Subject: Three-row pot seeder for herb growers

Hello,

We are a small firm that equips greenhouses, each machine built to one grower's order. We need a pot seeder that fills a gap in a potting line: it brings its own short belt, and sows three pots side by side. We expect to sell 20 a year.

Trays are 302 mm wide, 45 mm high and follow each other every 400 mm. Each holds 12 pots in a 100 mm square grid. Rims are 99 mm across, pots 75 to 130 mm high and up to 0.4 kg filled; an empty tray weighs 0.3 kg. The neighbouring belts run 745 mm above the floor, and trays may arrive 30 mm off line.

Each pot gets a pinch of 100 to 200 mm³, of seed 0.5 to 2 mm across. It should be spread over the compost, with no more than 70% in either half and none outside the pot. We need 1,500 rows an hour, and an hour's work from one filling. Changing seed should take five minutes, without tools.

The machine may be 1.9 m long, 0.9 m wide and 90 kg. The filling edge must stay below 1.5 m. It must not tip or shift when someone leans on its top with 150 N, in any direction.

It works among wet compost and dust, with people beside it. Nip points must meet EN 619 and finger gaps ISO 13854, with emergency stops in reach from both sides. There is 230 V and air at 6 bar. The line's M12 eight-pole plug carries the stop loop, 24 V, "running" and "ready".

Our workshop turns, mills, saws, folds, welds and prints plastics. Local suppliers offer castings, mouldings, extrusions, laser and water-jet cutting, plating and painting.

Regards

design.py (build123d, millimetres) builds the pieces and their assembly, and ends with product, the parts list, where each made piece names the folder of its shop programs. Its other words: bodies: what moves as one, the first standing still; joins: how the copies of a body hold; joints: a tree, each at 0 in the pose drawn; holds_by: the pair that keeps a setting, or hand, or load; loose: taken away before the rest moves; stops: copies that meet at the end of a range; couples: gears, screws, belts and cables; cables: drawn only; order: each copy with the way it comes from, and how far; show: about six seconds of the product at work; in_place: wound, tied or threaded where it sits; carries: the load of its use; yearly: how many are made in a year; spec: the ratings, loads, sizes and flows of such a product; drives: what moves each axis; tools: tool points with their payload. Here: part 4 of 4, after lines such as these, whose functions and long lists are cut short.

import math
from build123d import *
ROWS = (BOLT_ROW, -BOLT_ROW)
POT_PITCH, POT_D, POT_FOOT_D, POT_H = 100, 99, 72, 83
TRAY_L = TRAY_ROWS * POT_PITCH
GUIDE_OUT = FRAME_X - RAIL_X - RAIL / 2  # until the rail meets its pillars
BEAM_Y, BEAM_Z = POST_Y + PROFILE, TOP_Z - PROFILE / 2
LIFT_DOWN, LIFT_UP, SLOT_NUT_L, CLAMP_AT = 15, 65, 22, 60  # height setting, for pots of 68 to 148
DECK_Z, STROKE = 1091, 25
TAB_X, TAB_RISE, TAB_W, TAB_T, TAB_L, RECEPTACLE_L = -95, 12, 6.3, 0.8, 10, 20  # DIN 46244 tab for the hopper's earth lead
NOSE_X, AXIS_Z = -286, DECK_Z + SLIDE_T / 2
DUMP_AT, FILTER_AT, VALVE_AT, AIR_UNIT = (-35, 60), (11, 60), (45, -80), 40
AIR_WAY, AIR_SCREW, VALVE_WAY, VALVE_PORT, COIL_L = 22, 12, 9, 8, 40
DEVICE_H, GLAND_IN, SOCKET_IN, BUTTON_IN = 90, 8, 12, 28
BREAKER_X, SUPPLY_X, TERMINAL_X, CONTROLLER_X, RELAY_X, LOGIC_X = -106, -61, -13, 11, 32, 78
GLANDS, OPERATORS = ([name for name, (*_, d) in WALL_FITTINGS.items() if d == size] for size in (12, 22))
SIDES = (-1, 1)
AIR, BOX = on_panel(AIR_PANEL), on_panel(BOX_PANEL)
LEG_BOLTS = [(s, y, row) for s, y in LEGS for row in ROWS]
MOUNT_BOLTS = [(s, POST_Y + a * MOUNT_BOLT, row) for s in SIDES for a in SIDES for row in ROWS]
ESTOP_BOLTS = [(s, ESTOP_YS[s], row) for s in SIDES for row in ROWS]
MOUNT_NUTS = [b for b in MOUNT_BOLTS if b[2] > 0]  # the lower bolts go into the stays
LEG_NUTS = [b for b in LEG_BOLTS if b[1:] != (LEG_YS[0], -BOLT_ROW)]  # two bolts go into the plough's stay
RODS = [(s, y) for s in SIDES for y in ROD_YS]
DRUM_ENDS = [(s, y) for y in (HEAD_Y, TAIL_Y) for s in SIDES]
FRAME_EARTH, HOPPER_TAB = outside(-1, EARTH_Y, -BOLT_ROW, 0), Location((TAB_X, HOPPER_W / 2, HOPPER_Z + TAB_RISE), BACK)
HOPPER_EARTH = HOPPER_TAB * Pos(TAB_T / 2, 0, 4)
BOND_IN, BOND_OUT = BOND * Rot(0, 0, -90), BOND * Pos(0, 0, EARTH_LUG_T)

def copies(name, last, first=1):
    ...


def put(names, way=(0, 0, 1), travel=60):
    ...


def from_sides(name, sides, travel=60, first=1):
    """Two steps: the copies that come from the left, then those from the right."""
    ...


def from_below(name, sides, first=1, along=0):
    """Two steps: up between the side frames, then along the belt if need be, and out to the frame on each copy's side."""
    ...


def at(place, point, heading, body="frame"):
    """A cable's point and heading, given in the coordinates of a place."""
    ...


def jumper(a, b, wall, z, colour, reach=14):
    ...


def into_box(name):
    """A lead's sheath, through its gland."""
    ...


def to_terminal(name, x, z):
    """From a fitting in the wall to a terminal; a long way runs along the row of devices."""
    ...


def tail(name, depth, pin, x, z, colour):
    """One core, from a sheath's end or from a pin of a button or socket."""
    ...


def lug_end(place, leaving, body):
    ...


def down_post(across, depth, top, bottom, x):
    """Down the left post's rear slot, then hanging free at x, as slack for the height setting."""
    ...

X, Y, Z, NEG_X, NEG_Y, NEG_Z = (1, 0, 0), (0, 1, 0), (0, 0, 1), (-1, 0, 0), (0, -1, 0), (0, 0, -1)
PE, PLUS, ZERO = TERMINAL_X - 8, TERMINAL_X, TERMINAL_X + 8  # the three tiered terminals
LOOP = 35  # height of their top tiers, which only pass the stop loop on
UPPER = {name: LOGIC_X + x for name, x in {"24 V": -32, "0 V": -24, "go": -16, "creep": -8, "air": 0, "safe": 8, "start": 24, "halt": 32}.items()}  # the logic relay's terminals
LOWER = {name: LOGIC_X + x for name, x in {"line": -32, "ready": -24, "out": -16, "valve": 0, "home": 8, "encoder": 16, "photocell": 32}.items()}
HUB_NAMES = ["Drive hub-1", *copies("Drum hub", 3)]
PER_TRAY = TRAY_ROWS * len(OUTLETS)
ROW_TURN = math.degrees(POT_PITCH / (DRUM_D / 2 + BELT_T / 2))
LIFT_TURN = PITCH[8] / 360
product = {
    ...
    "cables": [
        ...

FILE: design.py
        {"d": 5, "finish": "black rubber", "through": [
            at(AIR, (VALVE_AT[0] - 28 - COIL_L / 2, VALVE_AT[1] - 37, 10), NEG_Y), ["frame", [-232, -230, 280], Y], ["frame", [-238, -30, 282], Y], *into_box("valve"),
            *to_terminal("valve", LOWER["valve"], 10)]},
        {"d": 5, "finish": "black rubber", "through": [
            at(AIR, (DUMP_AT[0], DUMP_AT[1] - AIR_UNIT / 2 - COIL_L, AIR_WAY), NEG_Y), ["frame", [-226, -305, 380], [0, 0.2, -1]], ["frame", [-225, -200, 268], Y],
            ["frame", [-234, -5, 268], Y], *into_box("dump")]},
        {"d": 3, "finish": "green plastic", "through": [
            lug_end(FRAME_EARTH, True, "frame"), ["frame", [-232, 285, 520], NEG_Z], ["frame", [-236, 268, 390], [0, -0.3, -1]],
            ["frame", [-238, 185, 324], NEG_Y], *into_box("earth"), *to_terminal("earth", PE, 14)]},
        {"d": 3, "finish": "green plastic", "through": [
            lug_end(BOND_OUT, True, "portal"), ["portal", [-278, -40, BEAM_Z - 42], [0.4, -1, 0]], *down_post(0, 3, BEAM_Z - 48, 692, -256),
            ["frame", [-251, -44, 265], Y], *into_box("bond"), *to_terminal("bond", PE, 3)]},
        {"d": 3, "finish": "green plastic", "through": [
            *[at(HOPPER_EARTH, (0, 0, z), Z, "portal") for z in (TAB_L + 2, RECEPTACLE_L)], ["portal", [-120, 70, 1125], [-0.6, 0, -1]], ["portal", [-200, 62, 1062], NEG_X],
            ["portal", [-262, 56, 1064], NEG_X], lug_end(BOND_IN, False, "portal")]},
        tail("mains", SOCKET_IN, -5, BREAKER_X - 4, 25, "brown"), tail("mains", SOCKET_IN, 0, BREAKER_X + 4, 25, "blue"), tail("mains", SOCKET_IN, 5, PE, 28, "green"),
        jumper(SUPPLY_X + 20, PLUS, -1, 22, "red"), jumper(SUPPLY_X + 28, ZERO, -1, 18, "black"), jumper(PE, ZERO, 1, 24, "green"),
        jumper(PLUS, UPPER["24 V"], 1, 2, "red", 18), jumper(ZERO, UPPER["0 V"], 1, 5, "black", 18),
        jumper(PLUS, RELAY_X - 4, 1, 11, "red"), jumper(ZERO, RELAY_X + 4, 1, 14, "black"),
        jumper(RELAY_X - 4, CONTROLLER_X - 4, 1, 8, "red"), jumper(ZERO, CONTROLLER_X + 4, 1, 17, "black"),
        jumper(UPPER["go"], CONTROLLER_X + 4, 1, 20, "white"), jumper(UPPER["creep"], CONTROLLER_X - 4, 1, 23, "white", 18),
        jumper(UPPER["air"], RELAY_X + 4, 1, 26, "white"), jumper(RELAY_X + 4, UPPER["safe"], 1, 29, "white", 18),
        *[tail(name, depth, pin, x, z, colour) for (name, depth), cores in {
            ("main", BUTTON_IN): [(-6, BREAKER_X - 4, 25, "brown"), (-2, BREAKER_X + 4, 25, "blue"), (2, SUPPLY_X - 28, 25, "brown"), (6, SUPPLY_X - 20, 25, "blue")],
            ("stop", BUTTON_IN): [(4, RELAY_X - 4, 26, "yellow"), (-4, PE, LOOP, "yellow")],
            ("front", GLAND_IN): [(-1, PE, LOOP, "yellow"), (1, PLUS, LOOP, "yellow")],
            ("rear", GLAND_IN): [(-1, PLUS, LOOP, "yellow"), (1, ZERO, LOOP, "yellow")],
            ("line", SOCKET_IN): [(-3, ZERO, LOOP, "yellow"), (1, RELAY_X - 4, 35, "yellow"), (-5, PLUS, 19, "brown"), (-1, ZERO, 26, "blue"),
                                  (3, LOWER["line"], 35, "white"), (5, LOWER["ready"], 35, "white")],
            ("reset", BUTTON_IN): [(4 * s, RELAY_X + 4 * s, 33, "white") for s in SIDES],
            ("start", BUTTON_IN): [(-4, PLUS, 20, "brown"), (4, UPPER["start"], 34, "white")],
            ("halt", BUTTON_IN): [(-4, PLUS, 17, "brown"), (4, UPPER["halt"], 34, "white")],
            ("motor", GLAND_IN): [(-1, CONTROLLER_X - 4, 14, "red"), (1, CONTROLLER_X + 4, 14, "black"),
                                  (-2, PLUS, 12, "brown"), (0, ZERO, 12, "blue"), (2, LOWER["encoder"], 18, "white")],
            ("dump", GLAND_IN): [(1, RELAY_X + 4, 14, "red"), (-1, ZERO, 9, "black")],
            ("valve", GLAND_IN): [(-1, ZERO, 6, "black")],
            ("out", GLAND_IN): [(0.7, LOWER["out"], 34, "white"), (-0.7, PLUS, 31, "brown")],
            ("home", GLAND_IN): [(0.7, LOWER["home"], 34, "white"), (-0.7, PLUS, 28, "brown")],
            ("hose", GLAND_IN): [(2.2, LOWER["photocell"], 34, "white"), (0, PLUS, 25, "brown"), (-2.2, ZERO, 22, "blue")],
        }.items() for pin, x, z, colour in cores],
    ],
    "order": [
        *[{"group": f"foot {k}", "steps": [{"put": [f"Foot-{k}"]}, put(f"Foot locknut-{k}")]} for k in (1, 2, 3, 4)],
        *[{"group": f"legs {n}", "steps": [
            {"put": [f"Leg-{k}"]}, put(f"Leg tie-{n}", X), put(f"Leg-{k + 1}", X), put(f"Foot bar-{n}", NEG_Z), put(copies("Weld nut", k + 1, k), NEG_Z),
            put(copies("Leg cap", k + 1, k)), *from_sides("Leg cap", SIDES, first=k + 4),
            put(f"@foot {k}", NEG_Z), put(f"@foot {k + 1}", NEG_Z)]} for n, k in ((1, 1), (2, 3))],
        {"group": "plough", "steps": [{"put": ["Plough-1"]}, put("Plough stay-1"), put(copies("Plough screw", 2))]},
        {"put": ["Bed-1"]}, put("Left frame-1", NEG_X), put(copies("Frame stay", 2), X), put("@plough", X), put("Right frame-1", X),
        *[step for k, s in enumerate(SIDES, 1) for step in (
            {"group": f"mount {k}", "steps": [{"put": [f"Mounting plate-{k}"]}, put(f"Post spacer-{k}", (s, 0, 0)), put(copies("Spacer screw", 2 * k, 2 * k - 1), (-s, 0, 0)),
                                              put(f"Lift rod-{k}", NEG_Z), put(f"Lift locknut-{k}", NEG_Z, 140)]},
            put(f"@mount {k}", (s, 0, 0)))],
        *from_sides("Mount bolt", [b[0] for b in MOUNT_BOLTS]), *from_sides("Frame nut", [-b[0] for b in MOUNT_NUTS], 30),
        put("@legs 1", NEG_Z, 100), put("@legs 2", NEG_Z, 100),
        *from_sides("Leg bolt", [b[0] for b in LEG_BOLTS]), *from_below("Frame nut", [b[0] for b in LEG_NUTS], 5, 40),
        *[{"put": [f"Brace-{k}"], "path": [[0, 0, 20], [0, s * 600, 0], [0, 0, -80], [0, s * 800, 0]]} for k, s in enumerate(SIDES, 1)],
        *[{"put": copies(name, 2 * k, 2 * k - 1), "path": [[0, 0, rise], [0, s * 450, 0]]} for name, rise in (("Brace bolt", -55), ("Brace nut", 20)) for k, s in enumerate(SIDES, 1)],
        *from_sides("Guide pillar", [s for s, _ in RODS]), *from_below("Pillar bolt", [s for s, _ in RODS for _ in ROWS]),
        *from_sides("Tension block", SIDES), *from_sides("Tension block bolt", (1, 1, -1, -1), 30),
        put(copies("Jack screw", 2), Y, 40), put(copies("Jack locknut", 2), NEG_Y, 30),

        {"group": "keyed shaft", "steps": [{"put": ["Drive shaft-1"]}, put("Drum key-1")]},

        *[step for k, way, shaft in ((1, 1, "@keyed shaft"), (2, -1, "Tail shaft-1")) for step in (
            {"group": f"drum {k}", "steps": [{"put": [f"Drum tube-{k}"]}, put(HUB_NAMES[2 * k - 2], NEG_X), put(HUB_NAMES[2 * k - 1], X), *from_sides("Nut plate", SIDES, first=2 * k - 1),
                                             put(f"Nip guard-{k}", (0, -way, 0), 70), put(copies("Guard screw", 4 * k, 4 * k - 3), (0, -way, 0))]},
            put(f"@drum {k}", (0, way, 0), 150), put(shaft, NEG_X, 520), put(copies("Hub screw", 2 * k, 2 * k - 1), (0, way, 0), 120))],
        *[put([f"Bearing housing-{k}", f"Bearing ring-{k}"], (s, 0, 0), 120) for k, (s, _) in enumerate(DRUM_ENDS, 1)],
        *[step for name in ("Bearing washer", "Bearing bolt") for step in from_sides(name, [s for s, _ in DRUM_ENDS for _ in SIDES])],
        put(copies("Bearing set screw", 4)), *from_sides("Bearing cap", [s for s, _ in DRUM_ENDS], 100), put("Shaft key-1"),
        put("Arm spacer-1", NEG_X), *from_below("Arm bolt", [-1], 2),
        {"group": "drive", "steps": [{"put": ["Gear motor-1", "Gear output-1"]}, put("Torque arm-1", X), put(copies("Gear screw", 4), X)]},
        put("@drive", NEG_X, 100), put("Shaft washer-1", NEG_X), put("Toothed washer-1", NEG_X), put("Shaft screw-1", NEG_X), put("Arm bolt-1", NEG_X),
        put([*copies("Lead clip", 2), "Earth lug-1"], NEG_X), put(copies("Screw M5", 3), NEG_X), put("Toothed washer-2", X, 30), put(copies("Nut M5", 3), X, 30),

        {"group": "air line", "steps": [{"put": ["Dump valve-1"]}, put("Nipple-1", NEG_Y), put("Filter regulator-1", NEG_Y)]},
        {"group": "air set", "steps": [{"put": ["Air panel-1"]}, put("@air line", NEG_X), put("Valve-1", NEG_X), put(copies("Air screw", 6), X)]},
        {"group": "controls", "steps": [
            {"put": ["Box panel-1"]}, put("Control box-1", NEG_X), put(copies("Box screw", 4), X), put("DIN rail-1", NEG_X, 100), put(copies("Rail screw", 2), NEG_X, 100),
            put(["Main switch-1", "Stop button-1", "Reset button-1", "Start button-1", "Halt button-1"]), {"put": copies("Locknut M22", len(OPERATORS)), "path": [[0, 0, -30], [-100, 0, 0]]},
            put(["Hose gland-1", *copies("Gland", len(GLANDS)), "Mains inlet-1", "Line socket-1"], NEG_Z), put("Bridging plug-1", NEG_Z),
            {"put": [*copies("Locknut M16", 2), "Locknut M20-1", *copies("Locknut M12", len(GLANDS))], "path": [[0, 0, 12], [-100, 0, 0]]},
            put(["Breaker-1", "Power supply-1", "Terminals-1", "Motor controller-1", "Stop relay-1", "Logic relay-1"], NEG_X, 100)]},
        put("@air set", NEG_X), put("@controls", NEG_X), put(copies("Panel bolt", 8), NEG_X), put(copies("Frame nut", 18, 11), X, 30),
        *[step for k, s in enumerate(SIDES, 1) for step in (
            {"group": f"stop {k}", "steps": [{"put": [f"Stop bracket-{k}"]}, put([f"Stop box-{k}", f"Stop head-{k}"]), put(copies("Stop box screw", 2 * k, 2 * k - 1), NEG_Z)]},
            put(f"@stop {k}", (s, 0, 0)))],
        *from_sides("Stop bracket bolt", [b[0] for b in ESTOP_BOLTS]), *from_sides("Frame nut", [-b[0] for b in ESTOP_BOLTS], 30, 19),

        {"group": "base", "steps": [{"put": ["Base plate-1"]}, put(copies("Insert", 2) + copies("Barrel nut", 4), NEG_Z), put(copies("Dowel", 2))]},
        {"group": "portal", "steps": [
            {"put": ["Beam-1"]}, put(copies("Post", 2), NEG_Y), put(copies("Beam nut", 2)), put(copies("Beam washer", 2), Y), put(copies("Beam screw", 2), Y),
            put(["Stop nut-2", "Stop nut-4"], NEG_Z, 300), put(copies("Clamp strip", 2), NEG_Z, 260), put(["Stop nut-1", "Stop nut-3"], NEG_Z),
            *from_sides("Stop screw", (1, 1, -1, -1), 30), put("Clip nut-1", Z, 100), put("Clip nut-2", NEG_Z, 260),
            put(copies("Conduit clip", 2), NEG_Y), put(copies("Clip screw", 2), NEG_Y), put("Conduit-1", Z, 480),
            put(copies("End cap", 2)), *from_sides("End cap", SIDES, first=3),
            put("@base", NEG_Z), put(copies("Head screw", 4), NEG_Y, 100)]},
        put("@portal", Z, 280), put(copies("Lift plate", 2), NEG_Z, 70), put(copies("Lift knob", 2) + copies("Lift sleeve", 2), NEG_Z),
        put(copies("Lift plate", 4, 3), NEG_Z), put(copies("Post screw", 2), NEG_Z, 80),
        *[{"put": [f"Clamp bolt-{k}"], "path": [[-s * 90, 0, 0], [0, 0, a * 30], [0, -700, 0]]} for k, (s, a) in enumerate(((s, a) for s in SIDES for a in SIDES), 1)],
        {"put": ["Belt-1"], "in_place": "threaded"},
        *[step for k, way in ((1, Y), (2, NEG_Y)) for step in (put(f"End guard-{k}", way, 100), put(copies("Guard screw", 4 * k + 8, 4 * k + 5), way))],

        {"group": "hopper", "steps": [{"put": ["Hopper-1"]}, put(copies("Hopper lug", 2), NEG_Y), put([*copies("Hopper lug", 4, 3), "Earth tab-1"], Y)]},
        {"group": "block", "steps": [{"put": ["Metering block-1"]}, put(copies("Dowel bush", 2)), put(copies("Brush", 3), NEG_Z), put(copies("Brush screw", 3), NEG_Z),
                                     put("Slide-1", NEG_Z), put(copies("Keeper", 4), NEG_Z), put(copies("Keeper screw", 4), NEG_Z),
                                     put("@hopper"), put(copies("Hopper screw", 4), Z, 110)]},
        put("@block"), put("Earth plug-1", Y),
        {"group": "cylinder", "steps": [
            {"put": ["Cylinder bracket-1"]}, *[put(name, NEG_X) for name in ("Earth lug-2", "Earth lug-3", "Toothed washer-3", "Earth screw-1")],
            put(["Cylinder-1", "Piston rod-1", "Rod bush-1", "Rod seal-1", *copies("Bumper", 2), *copies("Piston seal", 2), "Piston magnet-1"], NEG_X, 180),
            put("Nose nut-1", X, 80), put("Rod nut-1", X), put("Clevis-1", X), put(copies("Throttle", 2))]},
        put("@cylinder", NEG_X, 220), put(copies("Bracket screw", 2), NEG_Y, 100), {"put": copies("Bracket nut", 2), "path": [[0, 15, 0], [0, 0, -60]]},
        put(copies("Reed switch", 2), Y), put("Rod cover-1"), put(copies("Cover screw", 2)), put("Clevis pin-1"), put(copies("Knob", 2)),
        put(copies("Drop tube", 3), NEG_Z, 30),
        *[step for k in (1, 2, 3) for step in ({"group": f"bell {k}", "steps": [{"put": [f"Bell-{k}"]}, put(f"Scatter cone-{k}", NEG_Z, 130)]}, put(f"@bell {k}", NEG_Z, 30))],

        {"group": "left guide", "steps": [{"put": ["Sensor rail-1"]}, put(copies("Guide rod", 2), NEG_X), put("Rail flare-1", X), put(copies("Rod screw", 2) + copies("Flare screw", 2), X)]},
        {"group": "right guide", "steps": [{"put": ["Guide rail-1"]}, put(copies("Guide rod", 4, 3), X), put("Rail flare-2", NEG_X),
                                           put(copies("Rod screw", 4, 3) + copies("Flare screw", 4, 3), NEG_X)]},
        put("@left guide", X, 130), put("@right guide", NEG_X, 130), *from_sides("Stop ring", [s for s, _ in RODS]), put(copies("Guide bolt", 4)),
        {"group": "sensor", "steps": [{"put": ["Sensor bracket-1"]}, put("Sensor holder-1"), put(copies("Holder washer", 2), NEG_Z), put(copies("Holder screw", 2), NEG_Z),
                                      put("Photocell-1", NEG_X, 80), *from_sides("Photocell nut", SIDES)]},
        put("@sensor"), put(copies("Sensor bracket screw", 2)),
        {"put": copies("Cable tie", 3) + copies("Lead tie", 2), "in_place": "tied"}, put("Box lid-1", NEG_X), put(copies("Lid screw", 4), NEG_X), put("Hex key-1"),
        *[step for k in (3, 2, 1) for step in (
            {"group": f"tray {k}", "steps": [{"put": [f"Tray-{k}"]}, *[put(copies(name, k * PER_TRAY, (k - 1) * PER_TRAY + 1), Z, 100) for name in ("Pot", "Soil")]]},
            put(f"@tray {k}", NEG_Y, 200 + k * TRAY_L))],
    ],
    "show": [
        {"move": {"left knob": LIFT_UP / LIFT_TURN, "left guide": -GUIDE_OUT, "right guide": -GUIDE_OUT}, "seconds": 0.9},
        {"move": {"left knob": 0, "left guide": 0, "right guide": 0}, "seconds": 0.9},
        *[step for row in (1, 2, 3) for step in (
            {"move": {"meter": -STROKE}, "seconds": 0.4},
            {"move": {"belt": row * ROW_TURN, "feed": row * POT_PITCH}, "seconds": 0.9},
            {"move": {"meter": 0}, "seconds": 0.4})],
    ],
    "carries": [{"on": ["Metering block-1"], "newtons": 15}, {"on": ["Bed-1"], "newtons": 150}],
    "spec": {"grams": 75000, "volts": 230, "watts": 110,
             "loads": [{"on": "Cylinder bracket-1", "newtons": 120, "way": NEG_X, "at": [NOSE_X, 0, AXIS_Z]}, {"joint": "belt", "newton_metres": 7.6}],
             # The air goes on through tubes and bought valves to the cylinder
             "flows": [{"of": "air", "bar": 6, "bore": 3, "in": at(AIR, (DUMP_AT[0] - 46, DUMP_AT[1], AIR_WAY), X)[1], "out": at(AIR, (VALVE_AT[0], FILTER_AT[1] - 20, AIR_WAY), X)[1]}],
             "work": [{"drive": "meter", "by": "fluid", "out": "meter", "travel": STROKE, "newtons": 30, "rated": 104}]},
}
